## Background
An electronics assembler moves panels of six circuit boards from a tray to stations on either side of it. This is done by hand today, and panels get dropped and bent. The assembler needs a bench workcell: a robot on a stand, over a stage that takes one tray at a time.

## Goals
- Lift a whole panel of 425 x 320 x 1.6 mm, up to 1 kg, with components up to 20 mm tall. It may be touched only from above, on six clear spots 24 mm across: two rows 234 mm apart, three spots in each at 87 mm pitch.
- Reach 600 mm, payload 6 kg including the gripping tool, vertical travel 200 mm, and a full turn of the tool each way.
- Move the tool at 6.8 m/s across, 1.1 m/s vertically and 2,000°/s in rotation.
- Press down with 100 N when a press-in tool is fitted instead.
- Repeat a position within 0.05 mm.
- Let an operator slide the tray in and out by hand from the right. A reversed tray must not enter. The tray must return to the same place and be held there, and must still be carried when drawn out 200 mm.
- A power cut must not drop the panel.

## Constraints
- Standing area 900 x 1,200 mm without the arm's sweep, height 1,000 mm, mass 120 kg. The cell bolts to a flat bench that can be drilled to suit.
- Indoor use. Air is supplied at 0.6 MPa. The controller is separate and runs from 230 V.
- 200 cells a year, at a middle price.
- The maker is a machine builder with a milling and turning shop. Special tooling must pay back at this volume, and assembly is by hand.

# The design

## What the panel and the reach demand
The payload gives 60 N at 600 mm, a static 36 N m about the shoulder. With the estimated link masses (arm 4 kg, forearm 7 kg) this becomes about 72 N m. Motion matters more. With both joints at full speed and the arm straight, the tool sees 0.325 x 6.5² + 0.275 x 17² = 93 m/s². Links and payload then pull outward with about 0.95 kN, some 0.39 m above the stand's foot. With the weight ahead of it, the foot sees about 500 N m.

A gantry would carry this load easily, but to cover 600 mm to either side its posts would stand more than 1.2 m apart, and the cell may only take up 900 x 1,200 mm. A six-axis arm would hold the payload's weight on its shoulder and elbow motors and add two axes that flat panels don't need. A SCARA arm turns those joints about vertical axes, so they need no brakes. The links are 325 and 275 mm.

## A stand behind the robot, not under it
The tray centre lies 321 mm from the shoulder axis, which puts the far rail's rear face only 34 mm in front of that axis. A 152 mm column under the shoulder would come forward 76 mm and hit the rail. Moving the robot back would cost reach. So the column stands 238 mm behind the axis, and a 15 mm top plate overhangs forward, with the clamp's valve beneath it.

The column is S235 tube with a 4.76 mm wall. At 500 N m it sees 500,000 / 134,000 = 3.7 MPa. Two ribs 24 mm deep raise the overhang's second moment from 63,000 to about 336,000 mm⁴. Even with all 500 N m it sees 500,000 / 12,000 = 42 MPa against a yield of 235 MPa, so stiffness governs, but the fatigue of the ribs' welds has to be worked out. The stand's share of the tool's sag under 60 N is then estimated at 0.10 mm.

The common plate is 24 mm aluminium and weighs 16.3 million mm³ x 2.7 g/cm³ = 44 kg. In steel it would weigh 128 kg and break the mass limit alone.

## Shoulder and elbow without play
At 600 mm, 3 arcminutes of gear play is 0.5 mm, ten times the repeatability allowed. Strain wave reducers with built-in crossed roller bearings avoid that play. Both joints use a 200 W motor of 0.64 N m.

- **Shoulder, 80 to 1:** full speed is 375°/s at 5,000 rpm. Reaching it in 0.3 s with about 4.4 kg m², rotor included, takes 96 N m. The drive gives 40 N m rated and 120 N m peak, and the reducer is rated at 63 N m. Starting 6.6 kg upward at 18 m/s² doubles the 72 N m of tilt to about 145 N m, a couple of 1.7 kN across the 86 mm roller race.
- **Elbow, 50 to 1:** full speed is 600°/s at 5,000 rpm. Reaching it in 0.2 s with about 0.75 kg m², rotor included, takes 39 N m. The drive gives 25 N m rated and 56 N m peak, and the reducer is rated at 25 N m.

The suppliers must confirm the reducers' peak ratings and the bearings' moment ratings.

## One hollow shaft for lift and roll
A vertical slide with a rotary unit below it would add moving mass at full reach. A 20 mm ball screw spline does both jobs with a 0.45 kg shaft, and its 14 mm bore takes the tool's cable and air tube.

- **Lift:** a 100 W motor drives the screw nut through 32 and 48 teeth. With a 20 mm lead, 1.1 m/s needs 4,950 rpm. Holding 6.6 kg takes 65 N. The spinning nut, pulleys and rotor act like another 8 kg or so, so reaching full speed in 0.06 s takes about 330 N. The drive gives 135 N rated and 400 N peak.
- **Roll:** a second 100 W motor drives the spline nut through two belts, 3.75 x 4 = 15 to 1. Panel and tool have about 0.04 kg m², so full speed in 0.15 s takes 9.3 N m against a 13 N m peak.

Rolling alone would screw the shaft up or down, so the lift motor turns with it. Both of these motors have spring brakes.

## Six cups at the end of an air gallery
The clear spots fix the cups: two crossbars 234 mm apart, each with three 16 mm cups. At 0.8 bar of vacuum they hold 6 x 201 mm² x 0.08 MPa = 96 N. Air runs inside the metal from the ejector to the cups, so no hose can snag a component. The crossbars ride 28 mm above the panel and clear 20 mm parts by 8 mm. The ejector's valve is normally open, so vacuum stays on without power for as long as air pressure lasts.

## A tray that fits one way round
The tray hangs on acetal runners in two extruded rails. The near tongue is 11.5 mm high and the far one 6.5 mm, in tracks of 12 and 7 mm, so a reversed tray stops at the rail's end. Two pins stop it lengthwise. Two 16 mm cylinders pull a bar with a 30° wedge into a notch in the near runner, with 2 x 86 N at 0.5 MPa. This draws the tray onto the pins and locks it. A plain side clamp would hold a tray wherever the operator had left it.

## Castings, extrusions and cut parts for 200 cells
Base, first arm and forearm are A356 sand castings. Die-casting tools would not pay back on 200 of each a year, and hollow shapes milled from solid would waste most of the block. Sand casting asks for draft and for 2 mm of stock where faces are milled. Most walls are 5 to 5.5 mm.

Rails and crossbars are extruded, because their tracks and gallery run the full length. The forearm's cover and lower cap are ABS mouldings with 2.5 mm walls. Brackets are laser-cut and bent, and the tray is routed laminate. Motors, reducers, ball screw spline, belts, cylinders, ejector and connectors are bought.

## Lines that follow the arm
A 33 mm conduit rises behind the shoulder and enters the forearm through a swivel elbow, so it follows both joints. The tool's cable and air tube loop from the forearm into the top of the hollow shaft. A grommet in the tool block takes their pull.

## Putting it together and keeping it running
The stage is built first. The rail supports stay loose until the clamp bar has been run along its guide rods to line them up. The robot is built from the first arm outward, then set on two dowels and bolted down. One dowel enters a hole and the other a slot, so any robot fits any stand. In the forearm the idler is tensioned before the roll motor, and the lift belt last. The lift belt can later be changed without disturbing the roll belts.

## Check against the brief
- **Panel:** size and grip met, clearance missed. The nest is 427 x 322 mm and the cups match the spots. But a panel can lie 1 mm off both ways, and a head's corner then reaches 11.2 + 1.4 = 12.6 mm from the middle of a spot of 12 mm radius. The heads must be turned down to 20 mm across.
- **Reach, full turn:** met, with 325 + 275 = 600 mm and 360° each way. The tool's lines take that turn as twist, mostly in 0.4 m of bore, so their life has to be tested.
- **Payload:** the motors carry 6 kg, of which the tool takes an estimated 1.6 kg. The verdict waits for the reducers' peak and moment ratings.
- **Travel:** 200 mm, met. The air tube's loop is expected to brush the cover in the last 15 mm, so it must be re-tied to hang clear. The pick uses only 159 mm.
- **Speed:** met with an empty tool, one axis group at a time: 0.6 x 6.5 + 0.275 x 10.5 = 6.8 m/s. Full lift and full roll together can ask 5,450 rpm of the lift motor, so the controller must cap the pair. Missed with a panel at full reach: 93 m/s² on 1 kg exceeds the cups' grip of about 0.5 x 86 = 43 N, so with a panel the controller holds shoulder and elbow to √(0.5 x 43/93) = 0.48 of full speed. A roll ramp of 0.15 s would take 5.5 of the 5.9 N m that the cups can grip, so with a panel it lasts 0.3 s and takes 2.8 N m. Question to the buyer: may panels travel at no more than 0.48 x 6.8 = 3.3 m/s at full reach? That keeps half the grip for speeding up, braking and a slippery board.
- **Press force:** met, 135 N rated.
- **Repeatability:** to be tested.
- **Tray:** met. Drawn out 200 mm, its runners still lie fully on the 760 mm rails.
- **Power cut:** missed. At rest the cups hold the panel only while air pressure lasts, and a cut can stop the compressor too. So the ejector needs an air tank behind a non-return valve. Its volume has to be worked out from the ejector's air use and the time until someone takes the panel off. In mid-swing the hold is to be tested, because shoulder and elbow have no brakes.
- **Size:** 813 x 1,067 mm and about 870 mm high, met as drawn. The air tank's place is still open.
- **Mass:** about 100 kg by estimate, met as drawn. Air tank, second brake and dampers must stay within the other 20 kg.
- **Supplies:** met. The stage regulator is set to 0.5 MPa and the controller stands apart.
- **Bench, indoor use:** met. Of eight M8 bolts from below, two at the stand take 500 / 0.14 / 2 = 1.8 kN each, against 21 kN of proof load. Our steel parts are painted, plated, blackened or stainless.
- **Price:** not costed, and neither is the payback of the two moulds, the casting patterns and the extrusion dies at 200 a year.

Three weak spots remain. A broken lift belt bypasses the brake, and a urethane bumper must then absorb about 13 J, which a drop test has to show. The tool could fall on a hand at the tray, so a second spring brake must hold the screw nut itself. The motor's encoder can't see the break, so this brake must shut whenever the guard door opens; its room under the cover and its load on the lift's ramp have to be worked out. The arm's end stops bear a stalled motor (120 N m / 98 mm = 1.2 kN, which bends an M8 screw with about 230 of 640 MPa), not a full-speed crash. An arm that loses power in mid-swing could break them, so it needs dampers for at least 0.5 x 4.4 x 6.5² = 93 J at the shoulder and 0.5 x 0.75 x 10.5² = 41 J at the elbow. These must stand beside the links, as the gaps at the stops are only 12 and 5 mm high. Their stroke and mounts have to be worked out, with a force that the reducers can bear. The controller keeps a panel square to the rails over the tray, because its corner, 266 mm from the tool axis, would otherwise strike the robot's base.

The model below still lacks the air tank, the second brake and the dampers. I won't release it without all three, the changes and open sums above, the suppliers' ratings, the tests of repeatability, twist, bumper and a cut in mid-swing, and the buyer's answer on speed.

design.py (build123d, millimetres) builds the pieces and their assembly, and ends with product, the parts list, where each made piece names the folder of its shop programs. Its other words: bodies: what moves as one, the first standing still; joins: how the copies of a body hold; joints: a tree, each at 0 in the pose drawn; after: joints that move first; holds_by: the pair that keeps a setting, or hand, or load; stops: copies that meet at the end of a range; couples: gears, screws, belts and cables; cables: drawn only; order: each copy with the way it comes from, and how far; show: about six seconds of the product at work; comes_out: pulls right out; in_place: wound, tied or threaded where it sits; carries: the load of its use; yearly: how many are made in a year; spec: the ratings, loads, sizes and flows of such a product; lead: screwed in along its way; aside: pushed off its place meanwhile; drives: what moves each axis; tools: tool points with their payload; unit: two parts of one bought reducer or screw; tolerances: datums, sizes and fits that matter, by piece. Part 1 of 5:

FILE: design.py
"""Four-axis SCARA robot, 600 mm reach and 6 kg, on a pedestal over a two-rail pallet stage."""
import math
from functools import cache

from build123d import *


def polar(radius, angle, x=0, y=0):
    return x + radius * math.cos(math.radians(angle)), y + radius * math.sin(math.radians(angle))


def circle_of(pcd, count, start=0, x=0):
    return [polar(pcd / 2, start + 360 * k / count, x) for k in range(count)]


def corners(dx, dy, x=0, y=0):
    return [(x + i * dx, y + j * dy) for i in (-1, 1) for j in (-1, 1)]


def pair(x, y):
    return [(x, -y), (x, y)]


# ---- Standards
PITCH = {3: 0.5, 4: 0.7, 5: 0.8, 6: 1, 8: 1.25, 10: 1.5, 12: 1.75, 32: 1.5}
TAP_DRILL = {3: 2.5, 4: 3.3, 5: 4.2, 6: 5, 8: 6.8, 10: 8.5, 12: 10.2, 32: 30.5}
CLEAR = {3: 3.4, 4: 4.5, 5: 5.5, 6: 6.6, 8: 9, 12: 13.5}
COUNTERBORE = {3: 6.2, 4: 7.8, 5: 9, 8: 13.5}
CAP_HEAD = {3: (5.5, 2.5), 4: (7, 3), 5: (8.5, 4), 6: (10, 5), 8: (13, 6), 10: (16, 8), 12: (18, 10)}  # ISO 4762: head, key
WASHER = {3: (3.2, 6, 0.5), 4: (4.3, 9, 0.8), 5: (5.3, 10, 1), 8: (8.4, 16, 1.6)}  # ISO 7089; M3 is the small ISO 7092
NUT = {3: (5.5, 2.4), 4: (7, 3.2), 6: (10, 5.2)}  # ISO 4032: across flats, height
CORD, GROOVE_W, GROOVE_H = 1.5, 2.4, 1.2  # O-rings in face grooves, squeezed 20%
LEAD_IN, SLIP, TIGHT = 0.5, 0.04, 0.04  # chamfer; play and interference on a diameter
DRAFT, POCKET_DRAFT, STOCK, CAST_R = 1, 2, 2, 3  # sand castings
SPOT_FACE = 1.5
BRACKET_T, PANEL_T, USER_T = 2.28, 1.9, 4.76  # sheet, bent to a radius of one thickness
CLINCH_NUT = (7.9, 2, 5.4, 0.9)  # M4: body and shank
CENTRE = [(0, 0)]

ARM_L, FOREARM_L = 325, 275
SHOULDER_RANGE, ELBOW_RANGE, ROLL_RANGE, STROKE = 132, 150, 360, 200
SHOULDER_ANGLE, ELBOW_ANGLE, LOWERED = 45, -113, 12
ROLL_ANGLE = 90 - SHOULDER_ANGLE - ELBOW_ANGLE

# ---- Common plate and pedestal; the shoulder axis is at x = y = 0
PLATE_W, PLATE_FRONT, PLATE_BACK, PLATE_T = 750, -742, 98, 24
TONGUE_W, TONGUE_R = 214, 12  # runs under the pedestal
PEDESTAL_W, PEDESTAL_STOCK, PEDESTAL_T, PEDESTAL_BACK, MOUNT_Z = 224, 15.88, 15, 325, 273
PEDESTAL_FOOT_L, PEDESTAL_FRONT, PEDESTAL_CHAMFER = 174, -90, 4
COLUMN_W, COLUMN_WALL, COLUMN_R = 152.4, 4.76, 6
VENT_D = 3.5  # lets the weld's air out of the column
COLUMN_Y, COLUMN_H = PEDESTAL_BACK - PEDESTAL_FOOT_L / 2, MOUNT_Z - PLATE_T - 2 * PEDESTAL_T
PEDESTAL_BOLTS, PEDESTAL_PINS = corners(95, 70, y=COLUMN_Y), [(x, COLUMN_Y) for x in (-98, 98)]
PLATE_BOLTS = corners(345, 390, y=(PLATE_FRONT + PLATE_BACK) / 2) + corners(70, 70, y=COLUMN_Y)  # M8 from the bench below, at the corners and under the pedestal
PIN_PRESS, PIN_SLIP, PIN_SOCKET = 7.97, 8.02, 8.5  # seats of the 8 mm dowels that locate pedestal and robot
PIN_SLOT_L, PIN_SLOT_W = 10, 8.04  # the second dowel of each pair enters a slot that points at the first
RIB_X, RIB_H, RIB_TIP = 62, 24, (-70, 5)  # under the overhang, in line with the column's sides

# ---- Rails and their supports
STAGE_Y, RAIL_OFFSET = -317, 264.5
RAIL_X, RAIL_L, RAIL_W, RAIL_H = -322.5, 760, 37, 55
LIP_W, LIP_T, TRACK_Z, TRACK = 9, 6, 23, 7
INNER_TRACK = {1: 12, -1: TRACK}  # the near one is higher, so that a pallet enters one way round only
RAIL_VOIDS = [(-13, 13, 40, 50), (5, 13, 5.5, 17.5)]
BLOCK_T, BLOCK_H, BLOCK_FLANGE, BLOCK_R = 25, 56, 6, 3
BLOCK_OFFSET = RAIL_OFFSET + (RAIL_W - BLOCK_T) / 2
STAGGER = 6  # upper and lower screws stand side by side, each with a driver's hole in the other flange
GUIDE_D, GUIDE_Z, CYLINDER_D, CYLINDER_Z = 20, 27.5, 20, 31
BLOCKS = {  # x of the guide rod; the other sizes are measured from it
    "left": {"x": -215, "cylinder": 46, "body": (-17, 76), "flange": (-45, 98), "screws": (-33, 88)},
    "right": {"x": 232, "cylinder": -99, "body": (-124, 28), "flange": (-154, 55), "screws": (-141, 42)}}
LEFT_WINDOW, LEFT_RING_R, LEFT_BOSS_R, LEFT_NECK = (-12, 38, 6, 50), 15, 20, 10
RIGHT_WINDOW, RIGHT_RING_R = [(-50, 8), (-12, 8), (-12, 47), (-50, 47), (-56, 27.5)], 25
POST_X, POST_H, POST_BACK, POST_WALL, POST_GAP = -328.5, 109, 4, 6, 46.4
POST_OUTER, POST_INNER, POST_OFFSET = 60, 38, RAIL_OFFSET - LIP_W / 2
POST_SCREWS = [(45, -(POST_GAP + POST_WALL) / 2), (20, (POST_GAP + POST_WALL) / 2)]
POST_SCREW_SEAT = 14
DOWEL_D, DOWEL_HOLE, DOWEL_L, DOWEL_OUT = 6, 5.97, 16, 8  # datum stops in the tracks

# ---- Pallet clamp
CYLINDER_OUT, CYLINDER_NECK = 57, (18, 8)
CYLINDER_BORE, CYLINDER_ROD, CYLINDER_HEAD = 16, 6, (24, 42, 20)
CYLINDER_SCREWS, CLAMP_OPEN, CLAMP_RESERVE, PISTON_L = pair(0, 15.5), 8, 2, 12
BAR_T, BAR_END_R, BAR_TOP, BAR_ARCH, BAR_R = 12, 20, 63.5, 32, 10  # from the guide rods' level
BUSH_D, BUSH_L = 24, 32
COUPLER_D, COUPLER_L, COUPLER_STUD, COUPLER_THREAD = 16, 20, 11, 8  # floating joints on the piston rods
WEDGE_H, WEDGE_TIP, WEDGE_FLANK, BAR_GAP = 7, 12, 30, 0.5

# ---- Pallet
PALLET_X, PALLET_L, PALLET_W, TRAY_Z = -48.5, 555, 460, 118
TRAY_T, FRAME_T, OPENING_L, OPENING_W = 6.35, 12.7, 476, 398
FRAME_R = 3.5  # inside corners
NOTCH_W, NOTCH_ROOT, NOTCH_DEPTH = 51, 28, 16
INSERT_D, INSERTS = 26, corners(257.5, 201)
FRAME_SCREWS = corners(256.5, 58) + corners(256.5, 152)
RUNNER_SCREWS = corners(229.5, 209) + corners(229.5, 223)
STRIP_L, STRIP_W, STRIP_T, STRIP_SCREWS = 330, 29, 14, [(x, -209) for x in (-147, 0, 147)]
HEAD_SINK = 4.4
NEST_L, NEST_W, NEST_DEPTH, WINDOW_R = 427, 322, 3, 2  # one panel of six boards, which the tool lifts whole
NEST_PITCH, NEST_ROWS = 146, (0, -163)
FINGER_BAY = (-22.5, 38.5, 150, 185)
NEST_WINDOWS = [(21, 38, 133, 157), (29, 64, 89, 116), (20, 35, 89, 107), (45, 62, 61, 80), (-48, -15, 50, 71), (-55, -44, 45, 71),
                (-40, -8, 17, 42), (-13, 19, 7, 32), (-54, -45, 24, 40), (51, 59, 7, 25)]
NEST_RELIEF, RELIEF_DEPTH = (-44, -25, 144, 156), 1.5
RUNNER_IN, RUNNER_H, RUNNER_PLAY, TONGUE_L, TONGUE_PLAY = 203, 15, 0.3, 6, 0.5
ENTRY_L, ENTRY_SIDE, ENTRY_RISE, ENTRY_RELIEF = 15, 3, 2, 20  # lead-ins at the runners' ends
VEE_DEPTH, VEE_ROOM = 10, 3  # notch for the clamp's wedge

# ---- Stage services
SENSOR_SPOT = (PALLET_X - OPENING_L / 2 + 2, STAGE_Y - RUNNER_IN - 15)  # sees the near runner over the last 2 mm of its way
SERVICES = {  # place, size and screw spacing
    "valve": ((-40, 30), (76, 26, 36), 92), "regulator": ((110, 40), (40, 40, 62), 56), "sensor": (SENSOR_SPOT, (32, 14, 22), 48)}
SERVICE_FOOT = 4

# ---- Base
FOOT_W, FOOT_T, FOOT_Y, FOOT_R = 222, 14, 25, 6
FOOT_BOLTS, FOOT_SPOT = corners(92, 92, y=FOOT_Y), 17
FOOT_PINS = [(x, FOOT_Y) for x in (-96, 96)]
BASE_R, BASE_BACK, BASE_H, BASE_CORNER, EDGE_R = 78, 162, 140, 3, 2
BASE_WALL, BASE_BACK_WALL, BASE_ROOF = 5.5, 8.5, 11
RING_D, RING_T, RING_SINK = 140, 10, 3
SPIGOT_D, SPIGOT_L, SPLINE_SEAT_Z, RING_SCREWS = 100, 11, 13, circle_of(122, 6)
DUCT_Y, DUCT_THREAD, DUCT_BORE, CONDUIT_D = 129, 32, 26, 33  # M32 x 1.5
GLAND_D, GLAND_H, GLAND_NECK, CONDUIT_GRIP = 45, 31, (36, 7), 12
SHOULDER_STOP_R, SHOULDER_STOP_ANGLE = 98, 143.5
SHOULDER_STOPS = [polar(SHOULDER_STOP_R, -90 + s * SHOULDER_STOP_ANGLE) for s in (-1, 1)]
SHOULDER_BUFFER, ELBOW_BUFFER = (24, 15.4, 10), (20, 12.4, 8)  # urethane sleeves, stretched over knurled screw heads
PANEL_W, PANEL_H, PANEL_Z, PANEL_R, PANEL_WINDOW = 144, 104, 70, 6, (126, 82)
PANEL_SCREWS = corners(66, 46)
POWER, POWER_THREAD, SIGNALS, SIGNAL_THREAD = (44, -22), 25, (4, 16), 20  # M25 x 1.5 with pins and M20 x 1 with sockets, so that no plug fits both
SOCKET_FLAT, PANEL_PLAY = 1, 0.3
BASE_EARTHS, EARTH_BOSS_D, EARTH_BOSS_H = [(-28, 140), (-44, 128), (-58, 116)], 11, 4  # under the roof: to forearm, connector plate and power socket
BASE_DSUB, BASE_UNIONS, EARTH_STUD, BATTERY_BOARD = (4, -13), [(-18, -30), (18, -30), (0, -30)], (48, 24), (-44, 0)
DSUB_CUT, DSUB_BODY, DSUB_SHELL, DSUB_SLANT = (29, 11.6), (27.5, 10.7), (24.6, 7.8), 10  # D-sub, IEC 60807-3 shell A, mounted from the front
DSUB_FLANGE, DSUB_PITCH = (39.2, 12.6), 33.3
PANEL_THREAD, PANEL_SHANK, DSUB_REAR = 12, 10, 7  # unions, lamp and button: M12 x 1
UNION_H, AIR_ELBOW_Z, AIR_ELBOW_L, AIR_ELBOW_ANGLE = 14, 19, 12, -33
JACK_POST, JACK_STUD, JACK_THREAD, HOOD_SEAT = 5, 6, 4.5, 10.5
PANEL_NUTS, LAMP, LAMP_BEZEL, HOOD = {12: (14, 3), 20: (24, 4), 25: (30, 4), 32: (36, 5)}, (22, 23), (26, 4), (15, 27)
BOARD_W, BOARD_L, BOARD_T, BOARD_HOLES, BOARD_HOLE_D = 34, 60, 1.6, corners(13, 26), 3.2
STANDOFF_D, STANDOFF_L = 4.2, 6
CELL_SPOT, CELL_D, CELL_L, CELL_Z, CLIP_L = (29, 20), 14.5, 25, 9, 16  # half AA
LOCK_WASHER, LUG_T, LUG_L, LUG_BARREL_D = (8, 4.3, 0.5), 0.8, 12, 3.6
BATTERY_PLUGS = {"controller": (0, 25), "shoulder": (8, 17), "elbow": (-8, 17), "lift": (-8, -17.5), "roll": (0, -25), "cell": (0, 0), "new cell": (10, 0)}
BRAKE_PLUGS = {"controller": (0, 22.5, 180), "roll": (9.5, 7, 90), "lift": (9.5, -7, 90), "lamp": (-9.5, 7, -90), "button": (-9.5, -7, -90)}

# ---- Servo motors and strain wave reducers
MOTORS = {  # by watts
    200: {"frame": 60, "pilot": 50, "holes": circle_of(70, 4, 45), "shaft": 14, "out": 30, "flange": 6, "stator": 66, "brake": 0, "encoder": 24},
    100: {"frame": 40, "pilot": 30, "holes": circle_of(46, 2, 45), "shaft": 8, "out": 25, "flange": 5, "stator": 52, "brake": 28, "encoder": 20}}
PILOT_L, SHAFT_FLAT, CODE_DISC_D, PLUG = 2.5, 0.5, 24, (16, 9, 12)
REDUCERS = {  # by size; heights from the flexspline's face
    25: {"od": 110, "ring": 30, "race": 86, "spline": 85, "length": 44, "cup": 62.6, "hub": (26, 43), "set": 30, "seal": 66, "arm_seal": 78,
         "ring_holes": {4: [p for k, p in enumerate(circle_of(102, 12)) if k % 3], 3: circle_of(102, 4)},
         "thread": 4, "spline_holes": [p for k, p in enumerate(circle_of(75, 16)) if k % 4 != 2]},
    20: {"od": 90, "ring": 24, "race": 71, "spline": 70, "length": 36, "cup": 50, "hub": (26, 53), "set": 46, "seal": 54, "arm_seal": 70,
         "ring_holes": {3: circle_of(84, 8, 22.5)}, "thread": 3, "spline_holes": circle_of(62, 16, 11.25)}}
HAT_T, CUP_WALL, CAM_T, CAM_HUB_D, ROLLER, SPLINE_THREAD_L, SHORT_SCREW_SEAT = 3, 0.6, 9, 26, 3, 9, 14
MOTOR_SEAL, SHAFT_WAY = 54, 30

# ---- First arm
ARM_Z, ARM_H, SHOULDER_R, ELBOW_R = 152, 51, 69.5, 63.5
ARM_WALL, ARM_RIB, ARM_HUB_R, ARM_POCKET_R = 5.5, 5, 61, 7
SHOULDER_SEAT, SHOULDER_RELIEF, ELBOW_SEAT, ELBOW_RELIEF = 31, (72, 43), 27, (74, 20)
ELBOW_STOP_R, ELBOW_STOP_ANGLE, ELBOW_STOP_SINK, ELBOW_STOP_BOSS = 57, 167.5, 3.5, 16
ELBOW_STOPS = [polar(ELBOW_STOP_R, s * ELBOW_STOP_ANGLE, ARM_L) for s in (-1, 1)]
ELBOW_TRACK_D = 138  # spot-faced, so that the forearm's stop screw sweeps 2 mm over a milled face
TIP_HOLE_Z = 10

# ---- Forearm frame; heights from its underside
FOREARM_Z, FOREARM_H, FOREARM_R, TAIL_L, TAIL_R = 56, 70, 55, 88, 40
TUB_WALL, TUB_FLOOR, DECK_INSET, ROLL_DECK, LOW_DECK, IDLER_DECK, HIGH_DECK = 5, 6, 6.5, 28, 32, 42, 60
ROLL_RELIEF, SPLINE_RELIEF = (26, 5.5), (76, 18)  # width and floor of the room milled round the roll motor's pulley and the spline pulley
LEDGE, REBATE, COVER_PLAY = 3, 3, 0.3
GATE_X, GATE_POCKET, GATE_SINK = 120, (32, 24, 10), 1  # a pocket in the rebate's floor takes the vestige of the cover's gate
ELBOW_BOSS_D, ELBOW_WEB, ELBOW_BORE, SPLINE_SINK, SPLINE_SCREW_SEAT = 84, 44, 52, 7, 28
ELBOW_FLANGE_T, ELBOW_SPIGOT, ELBOW_FLANGE_SCREWS = 7, 8, circle_of(76, 4)
SPIGOT_SEAL_Z, SEAL_ENTRY = -4, (1.2, 30)  # the O-ring on the flange's spigot; depth and angle of the bore's lead-in for it
NOSE_BOSS_D, NOSE_BOSS_H, DECK_BOSS_D, DECK_Y = 72, 13, 14, 42
BRACKET_PAD, REAR_BRACKET_SCREWS, FRONT_BRACKET_SCREWS = (-62, -30, -20, 20), pair(-50, 7), pair(234, 12)
NUT_PLATE_SCREWS, NUT_PLATE_T, NUT_PLATE_BACK = pair(-30, DECK_Y) + [(44, 0)], 6.35, 50
GAUGE_HOLE_D, GAUGE_HOLES = 11, pair(-29, 28)  # in the nut plate, over the second roll belt's runs, to pluck them in service
SLIDE_W, SLIDE_L, SLIDE_TRAVEL, MOTOR_PLATE_T = 42, 95, 4, 4.76  # plates that slide to tension the belts
SLIDE_SCREWS = [(-11, DECK_Y), (11, DECK_Y), (0, -DECK_Y)]
IDLER_SLOTS, IDLER_ENDS = [(-34, DECK_Y), *pair(25, DECK_Y)], (-42, 33)  # their cast bosses stand 3.5 mm off the first roll belt over the whole slot

# ---- Belt drives, 3GT
BELT_PITCH, CORD_LINE, BELT_BACK = 3, 0.38, 0.9
TOOTH_H, TOOTH_R, TOOTH_FILLET = 1.14, 0.88, 0.25  # the round 3GT tooth, which fills its groove
BELTS = {  # teeth of the driver, the driven pulley and the belt; width; height of its middle
    "lift": (32, 48, 139, 10, 52.5), "first": (20, 75, 128, 10, 15.5), "second": (18, 72, 100, 16, 32)}
PULLEY_FACE, PULLEY_RIM, PULLEY_HUB_D, PULLEY_HUB_L, SCREW_PILOT, SPLINE_PILOT = 10.6, 1, 17, 6, 7, 2
SCREW_PULLEY_H, SPLINE_PULLEY_H, PULLEY_BORE, WHEEL_H = 15, 20, 21, 12
IDLER_BARREL, IDLER_FLANGE, IDLER_H, IDLER_LIP = (38, 26), 4, 23, (16.5, 2)
IDLER_BEARING, WHEEL_SEAT_D, PINION_H, KEEPER_SCREWS = (8, 19, 6), 10, 17, circle_of(28, 2)  # 698
PINION_BORE, PINION_SEAT_D, WHEEL_SHOULDER_D = 9, 9.03, 12.5
JOURNAL_D = IDLER_BEARING[0] + 0.005  # the middle of k6
OUTER_SPACER, INNER_SPACER, PINION_FLANGE_D = (18.8, IDLER_LIP[0]), (10.5, 8.1), 21
SEAT_BAND, SPACER_BAND = 0.005, 0.02  # plus or minus, on the idler's pressed diameters and on its spacers' length

# ---- Ball screw spline, 20 mm with a lead of 20
QUILL_D, QUILL_BORE, QUILL_L, LEAD = 20, 14, 405, 20
QUILL_SEAT, QUILL_FLAT, BALL_TRACK_R, TRACK_DEPTH, QUILL_TURNS = 48, 1, 1.6, 1, 18  # the helix runs out at the top, where the screw nut is wound on
SPLINE_START, BUMPER = 38, (28, 19.6, 3)  # the straight tracks end under the lower collar, which carries a urethane ring
NUT_BUMPER = (38, 22, 12)
NUT_D, NUT_FLANGE_D, NUT_FLANGE_T, NUT_RING_L, NUT_HOLES = 48, 64, 6, 21, circle_of(56, 6, 30)
NUT_CORE_D, SCREW_NUT_L, SPLINE_NUT_L, NUT_ROWS, NUT_BALL = 38, 45, 59, (5, 16), 4
SCREW_RING_SPIGOT, SPLINE_RING_SPIGOT = 5, 15
SCREW_NUT_Z, SPLINE_NUT_Z, SCREW_NUT_HOLES, SPLINE_NUT_HOLES = HIGH_DECK - SCREW_PILOT, 23, circle_of(31, 4), circle_of(30, 4)  # pulley faces
COLLAR_D, COLLAR_H, SLIT, COLLAR_SCREW, COLLAR_SEAT = 34, 11, 1.6, (13.3, 3.9), 3.5
COLLAR_RECESS_D, COLLAR_FLOOR = 29, 7.8  # each collar backs onto a circlip sunk in its outer face, which bears 12 kN between the ball tracks
CIRCLIP_T, CIRCLIP_GROOVE, CIRCLIP_SLOT = 1.2, 19, 1.3  # DIN 471 20 x 1.2
CIRCLIP_B, CIRCLIP_LUG, CIRCLIP_WIDE, CIRCLIP_GAP, CIRCLIP_HOLE = 2.6, 4, 4, 3.6, 2  # its back, its lugs and their plier holes
LINE_BUSH, LINE_BUSH_FLANGE = (12, 12), (20, 1)  # bore and length of the plastic bush in the quill's mouth

# ---- Cover, cap and user plate
SHELL_WALL, COVER_H, COVER_LEAN, NOSE_TOP = 2.5, 132, 3, (255, 28)
ROOF = [  # x, half width of the crown, its height, and the height of the bevel ROOF_W from the middle
    (-100, 32, 123, 107), (-50, 32, 125, 103), (0, 32, 125, 93), (50, 31, 122, 82), (100, 30, 116, 72), (150, 29, 109, 63),
    (195, 27, 99, 57), (235, 23, 86, 48), (265, 20, 78, 34), (290, 14, 70, 14), (310, 8, 48, -3), (330, 4, 14, -23)]
ROOF_W, CHIMNEY_D, CHIMNEY = 60, 44.4, (50, 98)
CHIMNEY_BORE, CHIMNEY_FLARE = 40.8, (1, 2)  # 40 at the throat, 3 mm a side round the collar; the cover's play, shrinkage and lean take 1.9
SHELL_R, EAVE_R, CROWN_R, RECESS_BEND_R, CAP_STEP_R = SHELL_WALL / 2, 2, 3, 10, 1  # the mouldings' inside corners
UNDER_RECESS = (-83, 230, -30, 30, 14)  # the underside of the cover's recess, which runs out in the tail and the roof
CAP_FLANGE_T = 3.5
CAP_PROFILE = [(44, 0), (44, -CAP_FLANGE_T), (42, -CAP_FLANGE_T), (36, -20), (34.2, -20), (33.8, -38)]  # drafted below the cone
CAP_RIB_W, CAP_RIB_H, CAP_RIB_END = 20, 1.2, -34
CAP_HOLE, CAP_TONGUE, CAP_SCREWS = 40, 62, pair(-52, 30)
USER_BEND_X, USER_Z, USER_REAR, USER_FRONT, USER_W, USER_SLOPE = 38, 191, 114, 141, 52, 8
USER_GAP, USER_RECESS, TAB_W, TAB_END, TAB_PLAY = 1.2, 2, 14, 5.5, 1.5  # the cover passes over the plate, and has a tab at each end
USER_DUCT, USER_LAMP, USER_REAR_SCREWS = (-75, 0), (-15, 0), [(-108, y) for y in (-15, 0, 15)]  # from the bend, on the level part
USER_UNIONS, USER_BUTTON, USER_DSUB = [(20, 11), (22, -11), (39, 11)], (59, 11), (69, -12)  # on the slope
USER_FRONT_SCREWS = [(133, y) for y in (-15, 0, 15)]  # the middle one of each row holds the cover
BRACKET_W, REAR_BRACKET_X, BRAKE_BOARD_Z, BRACKET_EARTH_Z = 44, (-44, -62, -77), 100, 146
FRONT_BRACKET_TAB, FRONT_BRACKET_FOOT = (124, 143), (223, 241)
ELBOW_FITTING_D, ELBOW_RISE, ELBOW_LEG, ELBOW_TILT, SWIVEL_H, ELBOW_LATCH = 44, 26, 42, 47, 8, (-32, -12, -13, 13)
ELBOW_RINGS, ELBOW_RECESS = [(20, 24), (25, 28), (29, ELBOW_LEG)], (-14, 2, 17)

# ---- Suction tool; heights from the hub's underside
TOOL_Z = -100
HUB_D, HUB_H, HUB_FLANGE_D, HUB_FLANGE_T, HUB_FLOOR, HUB_WAY, HUB_SCREWS = 30, 37, 50, 7, 5, 16, corners(10, 17)
HUB_SET_SCREWS = (16, 29)
BODY_W, BODY_L, BODY_H, BODY_STEP_X, BODY_TOP = 34, 80, 50, 9, 14
LINE_SLOT, LINE_DEPTH, AIR_Z, GALLERY_D, PORT_D, SEAL_SEAT_D = 11, 12, -28, 6.5, 3.5, 10.2
TOOL_LINES = {"cable": (5, -2.4, -2), "tube": (4, 2.7, -2)}  # diameter, and place in the quill's bore
LINE_Z, GRIP_Y, GRIP_DEPTH, GRIP_SQUEEZE = -7, (15.5, 24), 14, 0.6  # the hub squeezes a grommet round both lines, in a well of the slot
EJECTOR, EJECTOR_SCREWS = (92, 58, 34), [(-20, -40), (20, -40)]
EJECTOR_INLET, EJECTOR_SOCKET, SMALL_PLUG, SMALL_PLUG_IN = (38, -22), (52, -22), (10, 6, 11), 4  # in the open, on the ejector's far side
HOLLOW_THREAD, PLUG_THREAD = 8, 6.5
PIPE_D, PIPE_WALL, PIPE_SOCKET = 12.7, 2, 8
END_W, END_Y, END_H, END_R, AIR_Y, END_SCREWS = 18, (64, 98), 36, 10, 89, [(0, 70), (0, 79)]
BEAM_L, BEAM_T, BEAM_SCREWS = 200, 12, pair(-4, 31)
SADDLE_W, SADDLE_IN, SADDLE_T, SADDLE_SCREWS = 70, 80, 9, [(-11, AIR_Y), (11, AIR_Y)]
CROSSBAR_L, CROSSBAR_W, CROSSBAR_T, CROSSBAR_Y, CROSSBAR_SCREWS = 236, 20, 12, 117, [(-26, 6), (26, 6)]
FLUTE_Y, FLUTE_W, FLUTE_DEPTH = 7.5, 2, 0.8  # along the crossbar's top
HEADS, HEAD_W, HEAD_H, CUP_D, CUP_H = [(x, 0) for x in (-87, 0, 87)], 15.875, 22, 16, 6

# ---- Cables; the conduit and the loops by body, distance, height and slope
CABLE_BEND = 3.55  # diameters
SLACK_Y, SLACK_DROP = 62, 42  # loops in the base, so that the connector plate draws out
LANES = {  # each line in the conduit: its diameter, and its place in the swivel
    "elbow power": (5, -7.5, -6), "lift power": (5, 3.3, -7.8), "roll power": (5, -2.5, -9.6), "elbow encoder": (4, -6.1, 8.4),
    "lift encoder": (4, 3.8, 9.7), "roll encoder": (4, -1, 8), "brakes": (4, -10, 0), "earth": (2.5, -3.4, 2.5),
    "user wires": (6, 1.9, -1.4), "first air": (6, 8.8, 3.3), "second air": (6, 8.6, -3.8), "small air": (4, 2.9, 4.7)}
GROMMET_SLIT = 0.2
CONDUIT_PATH = [("frame", 0, GLAND_H - CONDUIT_GRIP, 90), ("frame", 0, 60, 90), ("frame", 5, 175, 85), ("arm", 68, 381, 47), ("arm", 200, 431, 0), ("arm", 304, 406, -27),
                ("conduit elbow", 355, 367, -50)]
SENSOR_LEAD, SENSOR_TRACK = [(0, 0, 12), (20, 0, 12), (45, 0, 1.6)], -155
# The tool's cable stands in an arch on its plug and carries the air tube's loop by two ties, which ride on it and touch nothing else.
# The arch is 314 mm long from plug to quill, and the stroke takes 203 mm of it at most.
TIES, TIE_BUNDLE, TIE_STRAP, TIE_HEAD = [(202, 347, 51), (226, 371, 42)], 9, (2.5, 1), (5, 4.7, 3.6)
CABLE_Y, TIE_Y, TUBE_Y, LOOP_Y, CROWN_Y, TUBE_SPREAD = -10, -7.8, -6, -5, -0.5, 2
TOOL_LOOP = [("forearm", *station) for station in ((151, 278, 56), *TIES, (249, 383, 0))] + [("quill", 273, 353, -86)]
TUBE_LOOP = [("forearm", *station) for station in (
    (246, 381, 0), (259, 375.5, -45), (265, 360, -88), (260, 327, -108), (247, 304, -133), (229, 287, -143), (205, 278, 180), (183, 300, 90))]
TUBE_CROWN = [("forearm", 240, 361, 0)]


def pitch_r(teeth):
    return teeth * BELT_PITCH / math.tau


def belt_ratio(name):
    return BELTS[name][1] / BELTS[name][0]


def belt_span(name):
    """The distance between the axes at which a belt is taut."""
    small, large, teeth = BELTS[name][:3]
    free = BELT_PITCH * (teeth - (small + large) / 2)
    return (free + math.sqrt(free ** 2 - 8 * (pitch_r(large) - pitch_r(small)) ** 2)) / 4


# ---- Sizes that follow from the above
IDLER_X = FOREARM_L - belt_span("second")
ROLL_MOTOR_X = IDLER_X - belt_span("first")
LIFT_MOTOR_X = FOREARM_L - belt_span("lift")
ROLL_PLATE_SCREWS = [(ROLL_MOTOR_X + x, y) for x, y in SLIDE_SCREWS]
LIFT_PLATE_SCREWS = [(LIFT_MOTOR_X - x, -y) for x, y in SLIDE_SCREWS]
IDLER_SCREWS = [(IDLER_X + x, y) for x, y in IDLER_SLOTS]
HIGH_DECK_SCREWS = LIFT_PLATE_SCREWS + [(FOREARM_L + x, y) for x, y in NUT_PLATE_SCREWS]
WHEEL_Z, PINION_TOP = BELTS["first"][4] - WHEEL_H / 2, BELTS["second"][4] + PINION_H / 2
PINION_Z = PINION_TOP - PINION_H
BEARING_Z, IDLER_TOP = IDLER_DECK + IDLER_LIP[1], IDLER_DECK + IDLER_H
SPACER_L = IDLER_TOP - BEARING_Z - 2 * IDLER_BEARING[2]
NUT_PLATE_TOP, COVER_Z = HIGH_DECK + NUT_PLATE_T, FOREARM_H - REBATE
FLANGE_Z, EARTH_Z = BASE_H - RING_SINK - SPIGOT_L, BASE_H - BASE_ROOF - EARTH_BOSS_H
DOWEL_X = PALLET_X - OPENING_L / 2 - DOWEL_D / 2
RUNNER_W = RAIL_OFFSET - RAIL_W / 2 - RUNNER_IN - RUNNER_PLAY
WEDGE_X = sum(b["x"] + b["cylinder"] for b in BLOCKS.values()) / 2
ROD_L = BLOCK_OFFSET - BLOCK_T / 2 - RUNNER_IN - RUNNER_PLAY + BAR_GAP - COUPLER_L
ROD_END = ROD_L + COUPLER_THREAD - 1
USER_PATH = [(-USER_REAR, 0), (0, 0), polar(USER_FRONT, -USER_SLOPE)]
USER_LEVEL, USER_SLANT = Pos(0, 0, USER_T / 2), Rot(0, USER_SLOPE, 0) * Pos(0, 0, USER_T / 2)
USER_PLACE = Pos(USER_BEND_X, 0, USER_Z - USER_T / 2)
UNDER_COVER = USER_T + BRACKET_T / 2
REAR_BRACKET_PATH = [(x, LOW_DECK + BRACKET_T / 2) for x in REAR_BRACKET_X[:2]] + [(x, USER_Z - UNDER_COVER) for x in REAR_BRACKET_X[1:]]
FRONT_BRACKET_PATH = ([tuple((USER_PLACE * USER_SLANT * Pos(s, 0, -UNDER_COVER)).position)[::2] for s in FRONT_BRACKET_TAB]
                      + [(x, NUT_PLATE_TOP + BRACKET_T / 2) for x in FRONT_BRACKET_FOOT])
BACK = Plane(origin=(0, BASE_BACK, PANEL_Z), x_dir=(-1, 0, 0), z_dir=(0, 1, 0))
FLIP = Rot(180, 0, 0)


# ---- Features; each works on the part that is being built
def boss(d, z0, z1, spots=CENTRE, plane=Plane.XY, mode=Mode.ADD):
    with Locations(*[plane.location * Pos(x, y, (z0 + z1) / 2) for x, y in spots]):
        Cylinder(d / 2, abs(z1 - z0), mode=mode)


def bore(d, z0, z1, spots=CENTRE, plane=Plane.XY):
    boss(d, z0, z1, spots, plane, Mode.SUBTRACT)


def tap(size, face, depth, spots=CENTRE, plane=Plane.XY):
    """Blind threads from a face, drilled three pitches deeper."""
    bore(size, face, face + depth, spots, plane)
    bore(TAP_DRILL[size], face, face + depth + math.copysign(3 * PITCH[size], depth), spots, plane)


def counterbore(size, face, seat, far, spots, plane=Plane.XY):
    bore(CLEAR[size], face, far, spots, plane)
    bore(COUNTERBORE[size], face, seat, spots, plane)


def dowel_hole(d, face, depth, spots):
    """Blind reamed holes that end in the drill's point."""
    way = round(math.copysign(1, depth))
    bore(d, face, face + depth, spots)
    with Locations(*[(x, y, face + depth + way * 0.15 * d) for x, y in spots]):
        Cone(*(d / 2, 0.1)[::way], 0.3 * d, mode=Mode.SUBTRACT)
    lead_in(d, face, -way, spots)


def dowel_slot(spot, margin=0):
    with BuildSketch() as outline:
        with Locations(spot):
            SlotOverall(PIN_SLOT_L + 2 * margin, PIN_SLOT_W + 2 * margin)
    return outline.sketch


def dowel_sockets(hole, slot):
    """In an underside, a reamed hole that places the piece and a slot that only clocks it."""
    dowel_hole(PIN_SLIP, 0, PIN_SOCKET, [hole])
    pocket(dowel_slot(slot), 0, PIN_SOCKET)
    pocket(dowel_slot(slot, LEAD_IN), 0, LEAD_IN, 45)


def lead_in(d, face, way, spots=CENTRE, plane=Plane.XY):
    """A chamfer at the mouth of a bore that opens upward (way 1) or downward (-1)."""
    with Locations(*[plane.location * Pos(x, y, face - way * LEAD_IN / 2) for x, y in spots]):
        Cone(*(d / 2, d / 2 + LEAD_IN)[::way], LEAD_IN, mode=Mode.SUBTRACT)


def seal_groove(ring, face, way, x=0):
    with BuildSketch(Plane.XY.offset(face)) as groove:
        with Locations((x, 0)):
            Circle((ring + CORD + GROOVE_W) / 2)
            Circle((ring + CORD - GROOVE_W) / 2, mode=Mode.SUBTRACT)
    extrude(groove.sketch, -way * GROOVE_H, mode=Mode.SUBTRACT)


def shaft_groove(shaft, root, width, z):
    turned([(root / 2, z), (shaft / 2 + 1, z), (shaft / 2 + 1, z + width), (root / 2, z + width)], Mode.SUBTRACT)


def patch(x0, x1, y0, y1, radius=0, mode=Mode.ADD):
    """A rectangle by its edges, in the sketch that is being built."""
    with Locations(((x0 + x1) / 2, (y0 + y1) / 2)):
        if radius:
            RectangleRounded(abs(x1 - x0), abs(y1 - y0), radius, mode=mode)
        else:
            Rectangle(abs(x1 - x0), abs(y1 - y0), mode=mode)


def oblong(x0, x1, y0, y1, radius=0):
    with BuildSketch() as outline:
        patch(x0, x1, y0, y1, radius)
    return outline.sketch


def centred(length, width, radius=0, x=0, y=0):
    return oblong(x - length / 2, x + length / 2, y - width / 2, y + width / 2, radius)


def disc(d, x=0):
    with BuildSketch() as outline:
        with Locations((x, 0)):
            Circle(d / 2)
    return outline.sketch


def pad(outline, z0, z1, draft=0, plane=Plane.XY, mode=Mode.ADD, end_r=0):
    """An outline extruded from z0 to z1; with draft it narrows on the way, and end_r rounds its far edge."""
    for face in outline.faces():
        start = face if face.normal_at().Z * (z1 - z0) > 0 else -face
        with BuildPart(mode=Mode.PRIVATE) as lump:
            extrude(Pos(0, 0, z0) * start, abs(z1 - z0), taper=draft)
            if end_r:
                fillet(lump.edges().group_by(Axis.Z)[-1 if z1 > z0 else 0], end_r)
        add(plane.location * lump.part, mode=mode)


def pocket(outline, z0, z1, draft=0, plane=Plane.XY, end_r=0):
    pad(outline, z0, z1, draft, plane, Mode.SUBTRACT, end_r)


def turned(profile, mode=Mode.ADD):
    """A closed outline of (radius, z), revolved about z."""
    with BuildSketch(Plane.XZ) as section:
        with BuildLine():
            Polyline(*profile, close=True)
        make_face()
    revolve(section.sketch, Axis.Z, mode=mode)


def hexagon(across_flats):
    with BuildSketch() as outline:
        RegularPolygon(across_flats / 2, 6, major_radius=False)
    return outline.sketch


def flatted(thread, play=0):
    """A panel thread with the flat that keeps it from turning."""
    with BuildSketch() as outline:
        Circle((thread + play) / 2)
        patch(-thread, thread, (thread + play) / 2 - SOCKET_FLAT, thread, mode=Mode.SUBTRACT)
    return outline.sketch


def d_shape(length, width, spot=(0, 0)):
    x, y = length / 2 - EDGE_R, width / 2 - EDGE_R
    with BuildSketch() as outline:
        with Locations(spot):
            Trapezoid(2 * x, 2 * y, 90 - DSUB_SLANT)
        offset(amount=EDGE_R)
    return outline.sketch


def bent_strip(path, width, thickness):
    """Sheet whose middle follows a path of (x, z) corners."""
    with BuildSketch(Plane.XZ) as edge_on:
        with BuildLine():
            FilletPolyline(*path, radius=1.5 * thickness)
        trace(line_width=thickness)
    extrude(edge_on.sketch, width / 2, both=True)


# ---- Common plate and pedestal
def block_screws(across=STAGGER):
    return [(b["x"] + x, STAGE_Y + side * BLOCK_OFFSET + across) for side in (-1, 1) for b in BLOCKS.values() for x in b["screws"]]


def post_screws():
    return [(POST_X + x, STAGE_Y + side * (y - POST_OFFSET)) for side in (1, -1) for x, y in POST_SCREWS]


def service_screws():
    return [(x + side * spacing / 2, y) for (x, y), _, spacing in SERVICES.values() for side in (-1, 1)]


def make_common_plate():
    with BuildPart() as plate:
        with BuildSketch() as outline:
            patch(-PLATE_W / 2, PLATE_W / 2, PLATE_FRONT, PLATE_BACK)
            patch(-TONGUE_W / 2, TONGUE_W / 2, PLATE_BACK, PEDESTAL_BACK)
            fillet(outline.vertices().group_by(Axis.Y)[1].sort_by(Axis.X)[1:3], TONGUE_R)
            fillet(outline.vertices().filter_by(lambda v: abs(v.X) > TONGUE_W or v.Y > COLUMN_Y), LEAD_IN)
        extrude(amount=PLATE_T)
        bore(12, 0, PLATE_T, PEDESTAL_BOLTS)
        tap(8, 0, 14, PLATE_BOLTS)
        dowel_hole(PIN_PRESS, PLATE_T, -PEDESTAL_T, PEDESTAL_PINS)
        bore(5, 0, PLATE_T, block_screws())
        bore(COUNTERBORE[5], 0, PLATE_T, block_screws(-STAGGER))
        bore(4, 0, PLATE_T, service_screws())
        counterbore(3, 0, POST_SCREW_SEAT, PLATE_T, post_screws())
    return plate.part


def make_pedestal_foot():
    with BuildPart() as foot:
        pad(centred(PEDESTAL_W, PEDESTAL_FOOT_L, EDGE_R), 0, PEDESTAL_T)
        bore(CLEAR[12], 0, PEDESTAL_T, [(x, y - COLUMN_Y) for x, y in PEDESTAL_BOLTS])
        dowel_sockets(*[(x, y - COLUMN_Y) for x, y in PEDESTAL_PINS])
    return foot.part


def make_pedestal_column():
    with BuildPart() as column:
        with BuildSketch():
            RectangleRounded(COLUMN_W, COLUMN_W, COLUMN_R)
            RectangleRounded(COLUMN_W - 2 * COLUMN_WALL, COLUMN_W - 2 * COLUMN_WALL, COLUMN_R - COLUMN_WALL, mode=Mode.SUBTRACT)
        extrude(amount=COLUMN_H)
        bore(VENT_D, -COLUMN_W, 0, [(0, COLUMN_H / 8)], Plane.XZ)
    return column.part


def make_pedestal_top():
    with BuildPart() as top:
        with BuildSketch() as outline:
            patch(-PEDESTAL_W / 2, PEDESTAL_W / 2, PEDESTAL_FRONT, PEDESTAL_BACK)
            chamfer(outline.vertices(), PEDESTAL_CHAMFER)
        extrude(amount=PEDESTAL_T)
        bore(8, 0, PEDESTAL_T, FOOT_BOLTS)
        bore(PIN_PRESS, 0, PEDESTAL_T, FOOT_PINS)
        lead_in(PIN_PRESS, PEDESTAL_T, 1, FOOT_PINS)
    return top.part


def make_pedestal_rib():
    """Welded under the top plate and to the column.."""
    (tip, tip_h), root = RIB_TIP, COLUMN_Y - COLUMN_W / 2
    with BuildPart() as rib:
        with BuildSketch():
            Polygon((tip, 0), (tip, -tip_h), (0, -RIB_H), (root, -RIB_H), (root, 0), align=None)
        extrude(amount=PEDESTAL_STOCK)
    return rib.part


# ---- Stage; side is 1 for the near rail and -1 for the far one
def rail_section(side):
    with BuildSketch() as section:
        patch(-RAIL_W / 2, RAIL_W / 2, 0, RAIL_H)
        patch(0, side * (RAIL_W / 2 + LIP_W), RAIL_H - LIP_T, RAIL_H)
        for face, height in ((-side, TRACK), (side, INNER_TRACK[side])):
            patch(face * RAIL_W / 2, face * (RAIL_W / 2 - TRACK), TRACK_Z, TRACK_Z + height, mode=Mode.SUBTRACT)
        fillet(section.vertices(), LEAD_IN)
        for y0, y1, z0, z1 in RAIL_VOIDS:
            patch(side * y0, side * y1, z0, z1, EDGE_R, Mode.SUBTRACT)
    return section.sketch


def rail(side):
    with BuildPart() as bar:
        pad(rail_section(side), 0, RAIL_L, plane=Plane.YZ)
        tap(5, 0, 12, [(x - RAIL_X, side * (RAIL_OFFSET - BLOCK_OFFSET) - STAGGER) for x, _ in block_screws()[:4]])
        with Locations(Plane(origin=(DOWEL_X - RAIL_X, side * RAIL_W / 2, TRACK_Z + TRACK / 2), z_dir=(0, -side, 0)).offset(DOWEL_L)):
            Cylinder(DOWEL_HOLE / 2, DOWEL_L, align=(Align.CENTER, Align.CENTER, Align.MAX), mode=Mode.SUBTRACT)
            Cone(DOWEL_HOLE / 2, 0.1, 0.3 * DOWEL_D, align=(Align.CENTER, Align.CENTER, Align.MIN), mode=Mode.SUBTRACT)
    return bar.part


def make_near_rail():
    return rail(1)


def make_far_rail():
    return rail(-1)


def post_section(side):
    outside = POST_GAP / 2 + POST_WALL
    with BuildSketch() as section:
        patch(0, POST_BACK, -outside, outside)
        patch(0, POST_OUTER, -side * outside, -side * POST_GAP / 2)
        patch(0, POST_INNER, side * outside, side * POST_GAP / 2)
        fillet(section.vertices(), LEAD_IN)
    return section.sketch


def end_post(side):
    with BuildPart() as post:
        pad(post_section(side), 0, POST_H)
        tap(3, 0, 8, [(x, side * y) for x, y in POST_SCREWS])
    return post.part


def make_near_post():
    return end_post(1)


def make_far_post():
    return end_post(-1)


def rail_block(name, windows):
    size, half = BLOCKS[name], BLOCK_T / 2
    bores = [(0, GUIDE_Z), (size["cylinder"], CYLINDER_Z)]
    with BuildPart() as block:
        with BuildSketch(Plane.XZ) as outline:
            patch(*size["body"], 0, BLOCK_H)
            patch(*size["flange"], 0, BLOCK_FLANGE)
            patch(*size["flange"], BLOCK_H - BLOCK_FLANGE, BLOCK_H)
            fillet(outline.vertices().filter_by_position(Axis.X, *size["body"]), BLOCK_R)
        extrude(amount=half, both=True)
        pocket(windows, -half, half, plane=Plane.XZ)
        bore(GUIDE_D, -half, half, bores, Plane.XZ)
        for way in (-1, 1):
            lead_in(GUIDE_D, way * half, way, bores, Plane.XZ)
        tap(4, -half, 12, [(size["cylinder"], CYLINDER_Z + z) for _, z in CYLINDER_SCREWS], Plane.XZ)
        for y, seat in ((STAGGER, 0), (-STAGGER, BLOCK_H)):
            bore(CLEAR[5], seat, BLOCK_H / 2, [(x, y) for x in size["screws"]])
            bore(COUNTERBORE[5], BLOCK_H - seat, BLOCK_H / 2, [(x, y) for x in size["screws"]])
        bore(5, GUIDE_Z, BLOCK_H)  # set screw on the guide rod
    return block.part


def make_left_block():
    cylinder = BLOCKS["left"]["cylinder"]
    with BuildSketch() as windows:
        patch(*LEFT_WINDOW)
        patch(0, cylinder, GUIDE_Z - LEFT_NECK / 2, GUIDE_Z + LEFT_NECK / 2, mode=Mode.SUBTRACT)
        with Locations((0, GUIDE_Z)):
            Circle(LEFT_RING_R, mode=Mode.SUBTRACT)
        with Locations((cylinder, BLOCK_H / 2)):
            SlotCenterToCenter(LEFT_NECK, 2 * LEFT_BOSS_R, rotation=90, mode=Mode.SUBTRACT)
        offset(amount=-BLOCK_R)
        offset(amount=BLOCK_R)
    return rail_block("left", windows.sketch)


def make_right_block():
    with BuildSketch() as window:
        Polygon(*RIGHT_WINDOW, align=None)
        with Locations((0, GUIDE_Z)):
            Circle(RIGHT_RING_R, mode=Mode.SUBTRACT)
        fillet(window.vertices(), BLOCK_R)
    return rail_block("right", window.sketch)


def make_clamp_bar():
    """Rides on both guide rods."""
    guides = [(b["x"], 0) for b in BLOCKS.values()]
    rods = [(b["x"] + b["cylinder"], CYLINDER_Z - GUIDE_Z) for b in BLOCKS.values()]
    with BuildPart() as bar:
        with BuildSketch() as outline:
            patch(guides[0][0] - BAR_END_R, guides[1][0] + BAR_END_R, -BAR_END_R, BAR_TOP)
            patch(rods[0][0] + BAR_END_R, rods[1][0] - BAR_END_R, -BAR_END_R, BAR_ARCH, mode=Mode.SUBTRACT)
            fillet(outline.vertices(), BAR_R)
        extrude(amount=BAR_T)
        bore(BUSH_D, 0, BAR_T, guides)
        lead_in(BUSH_D, BAR_T, 1, guides)
        bore(CYLINDER_ROD, 0, BAR_T, rods)
        with BuildSketch(Plane.XZ.offset(-BAR_TOP)):
            with Locations((WEDGE_X, BAR_T + WEDGE_H / 2)):
                Trapezoid(WEDGE_TIP + 2 * lean(WEDGE_H, WEDGE_FLANK), WEDGE_H, 90 - WEDGE_FLANK)
        extrude(amount=BAR_TOP - BAR_ARCH)
    return bar.part


# ---- Pallet
def pallet_outline():
    with BuildSketch() as outline:
        Rectangle(PALLET_L, PALLET_W)
        with PolarLocations(PALLET_L / 2, 2):
            Polygon((0, -NOTCH_W / 2), (0, NOTCH_W / 2), (-NOTCH_DEPTH, NOTCH_ROOT / 2), (-NOTCH_DEPTH, -NOTCH_ROOT / 2), align=None, mode=Mode.SUBTRACT)
        fillet(outline.vertices().filter_by_position(Axis.X, 1 - PALLET_L / 2, PALLET_L / 2 - 1), FRAME_R)
    return outline.sketch

def make_tray():
    nests = [(column * NEST_PITCH, row) for column in (-1, 0, 1) for row in NEST_ROWS]
    with BuildPart() as tray:
        pad(pallet_outline(), 0, TRAY_T)
        with BuildSketch(Plane.XY.offset(TRAY_T)) as nest:
            Rectangle(NEST_L, NEST_W)
            with GridLocations(NEST_PITCH, 0, 3, 1):
                patch(*FINGER_BAY)
            fillet(nest.vertices(), WINDOW_R)
        extrude(amount=-NEST_DEPTH, mode=Mode.SUBTRACT)
        with BuildSketch(mode=Mode.PRIVATE) as windows:
            for window in NEST_WINDOWS:
                patch(*window)
            fillet(windows.vertices(), WINDOW_R)
        with BuildSketch():
            with Locations(*nests):
                add(windows.sketch)
        extrude(amount=TRAY_T, mode=Mode.SUBTRACT)
        with BuildSketch(Plane.XY.offset(TRAY_T - NEST_DEPTH)):
            with Locations(*nests):
                patch(*NEST_RELIEF, WINDOW_R)
        extrude(amount=-RELIEF_DEPTH, mode=Mode.SUBTRACT)
        bore(CLEAR[4], 0, TRAY_T, FRAME_SCREWS + RUNNER_SCREWS)
    return tray.part


def make_tray_frame():
    with BuildPart() as frame:
        pad(pallet_outline(), 0, FRAME_T)
        pocket(centred(OPENING_L, OPENING_W, FRAME_R), 0, FRAME_T)
        bore(INSERT_D, 0, FRAME_T, INSERTS)
        counterbore(4, FRAME_T, FRAME_T - HEAD_SINK, 0, FRAME_SCREWS + RUNNER_SCREWS)
        bore(4, 0, FRAME_T, [(x, side * y) for x, y in STRIP_SCREWS for side in (-1, 1)])
    return frame.part


def make_frame_strip():
    with BuildPart() as strip:
        pad(oblong(-STRIP_L / 2, STRIP_L / 2, 0, STRIP_W), 0, STRIP_T)
        counterbore(4, STRIP_T, STRIP_T - HEAD_SINK, 0, [(x, y + PALLET_W / 2) for x, y in STRIP_SCREWS])
    return strip.part


def tongue_side(side):
    """The tongue from the rail, tapered above and below at both ends."""
    end, height = OPENING_L / 2, INNER_TRACK[side] - TONGUE_PLAY
    nose = [(end - ENTRY_L, 0), (end, ENTRY_RISE), (end, height - ENTRY_RISE), (end - ENTRY_L, height)]
    return nose + [(-x, z) for x, z in nose[::-1]]


def runner_plan(*half):
    with BuildSketch() as outline:
        Polygon(*half, *[(-x, y) for x, y in half[::-1]], align=None)
    return outline.sketch


def wedge_notch():
    """Only its leading flank touches the wedge."""
    mouth, fall = WEDGE_TIP / 2 + lean(WEDGE_H - BAR_GAP, WEDGE_FLANK), lean(VEE_DEPTH, WEDGE_FLANK)
    with BuildSketch() as notch:
        with Locations((WEDGE_X - PALLET_X, 0)):
            Polygon((-mouth, 0), (fall - mouth, -VEE_DEPTH), (mouth + VEE_ROOM - fall, -VEE_DEPTH), (mouth + VEE_ROOM, 0), align=None)
        fillet(notch.vertices().group_by(Axis.Y)[0], FRAME_R)
    return notch.sketch


def tray_runner(side):
    """Its tongue slides in the rail's inner track.."""
    end, edge, root = OPENING_L / 2, -RUNNER_W - TONGUE_L, ENTRY_SIDE - RUNNER_W
    with BuildPart() as runner:
        pad(runner_plan((end - ENTRY_L, edge), (end, edge + ENTRY_SIDE), (end, root)), 0, RUNNER_H)
        with BuildSketch(Plane.XZ):
            Polygon(*tongue_side(side), align=None)
        extrude(amount=-edge, mode=Mode.INTERSECT)
        pad(runner_plan((end - ENTRY_RELIEF - ENTRY_L, -RUNNER_W), (end - ENTRY_RELIEF, root), (end, root), (end, 0)), 0, RUNNER_H)
        if side > 0:
            pocket(wedge_notch(), 0, RUNNER_H)
        bore(4, 0, RUNNER_H, [(x, y + RUNNER_IN) for x, y in RUNNER_SCREWS if y < 0])
    return runner.part


def make_near_runner():
    return tray_runner(1)


def make_far_runner():
    return tray_runner(-1)


def make_corner_insert():
    with BuildPart() as insert:
        boss(INSERT_D + 2 * TIGHT, 0, FRAME_T)  # knurled
        chamfer(insert.edges().filter_by(GeomType.CIRCLE), LEAD_IN)
    return insert.part


# ---- Base
def lean(height, draft=DRAFT):
    return height * math.tan(math.radians(draft))


def base_outline(radius, back, corner):
    with BuildSketch() as outline:
        with BuildLine():
            Polyline((radius, 0), (radius, back), (-radius, back), (-radius, 0))
            ThreePointArc((-radius, 0), (0, -radius), (radius, 0))
        make_face()
        fillet(outline.vertices().group_by(Axis.Y)[-1], corner)
    return outline.sketch


def base_casting():
    spread = lean(BASE_H + STOCK)
    with BuildPart() as casting:
        pad(base_outline(BASE_R + spread, BASE_BACK + STOCK + spread, BASE_CORNER + spread), -STOCK, BASE_H, DRAFT, end_r=EDGE_R)
        pad(centred(FOOT_W, FOOT_W, FOOT_R, y=FOOT_Y), -STOCK, FOOT_T, POCKET_DRAFT)
        fillet(casting.edges().filter_by(lambda e: abs(e.center().Z - FOOT_T) < 0.01 and abs(e.center().X) < BASE_R + spread and e.center().Y > -BASE_R - spread), EDGE_R)
        pocket(base_outline(BASE_R + spread - BASE_WALL, BASE_BACK + spread - BASE_BACK_WALL, 2 * CAST_R + spread), -STOCK, BASE_H - BASE_ROOF, DRAFT, end_r=CAST_R)
        pocket(disc(SPIGOT_D - 2 * STOCK), BASE_H - BASE_ROOF, BASE_H, POCKET_DRAFT)
        for spot in BASE_EARTHS:
            pad(Pos(*spot) * disc(EARTH_BOSS_D), BASE_H - BASE_ROOF, EARTH_Z - STOCK, POCKET_DRAFT)
        fillet(casting.edges().filter_by(GeomType.CIRCLE).filter_by(lambda e: abs(e.radius - EARTH_BOSS_D / 2) < 0.001), EDGE_R)
    return casting.part


def make_base():
    with BuildPart() as base:
        add(base_casting())
        split(bisect_by=Plane.XY)
        split(bisect_by=BACK, keep=Keep.BOTTOM)
        bore(RING_D, BASE_H - RING_SINK, BASE_H)
        bore(SPIGOT_D, BASE_H - BASE_ROOF, BASE_H)
        lead_in(SPIGOT_D, BASE_H - RING_SINK, 1)
        bore(CLEAR[5], BASE_H - BASE_ROOF, BASE_H, RING_SCREWS)
        bore(DUCT_THREAD, BASE_H - BASE_ROOF, BASE_H, [(0, DUCT_Y)])
        bore(8, BASE_H - BASE_ROOF, BASE_H, SHOULDER_STOPS)
        bore(CLEAR[8], 0, FOOT_T, FOOT_BOLTS)
        bore(FOOT_SPOT, FOOT_T - SPOT_FACE, FOOT_T, FOOT_BOLTS)
        dowel_sockets(*FOOT_PINS)
        bore(EARTH_BOSS_D, EARTH_Z - STOCK, EARTH_Z, BASE_EARTHS)
        tap(4, EARTH_Z, 8.5, BASE_EARTHS)
        pocket(centred(*PANEL_WINDOW, PANEL_R), -2 * BASE_BACK_WALL, 0, plane=BACK)
        bore(4, -2 * BASE_BACK_WALL, 0, PANEL_SCREWS, BACK)
    return base.part


def dsub_screws(x, y):
    return [(x - DSUB_PITCH / 2, y), (x + DSUB_PITCH / 2, y)]


def board_holes(x, y):
    return [(x + u, y + v) for u, v in BOARD_HOLES]
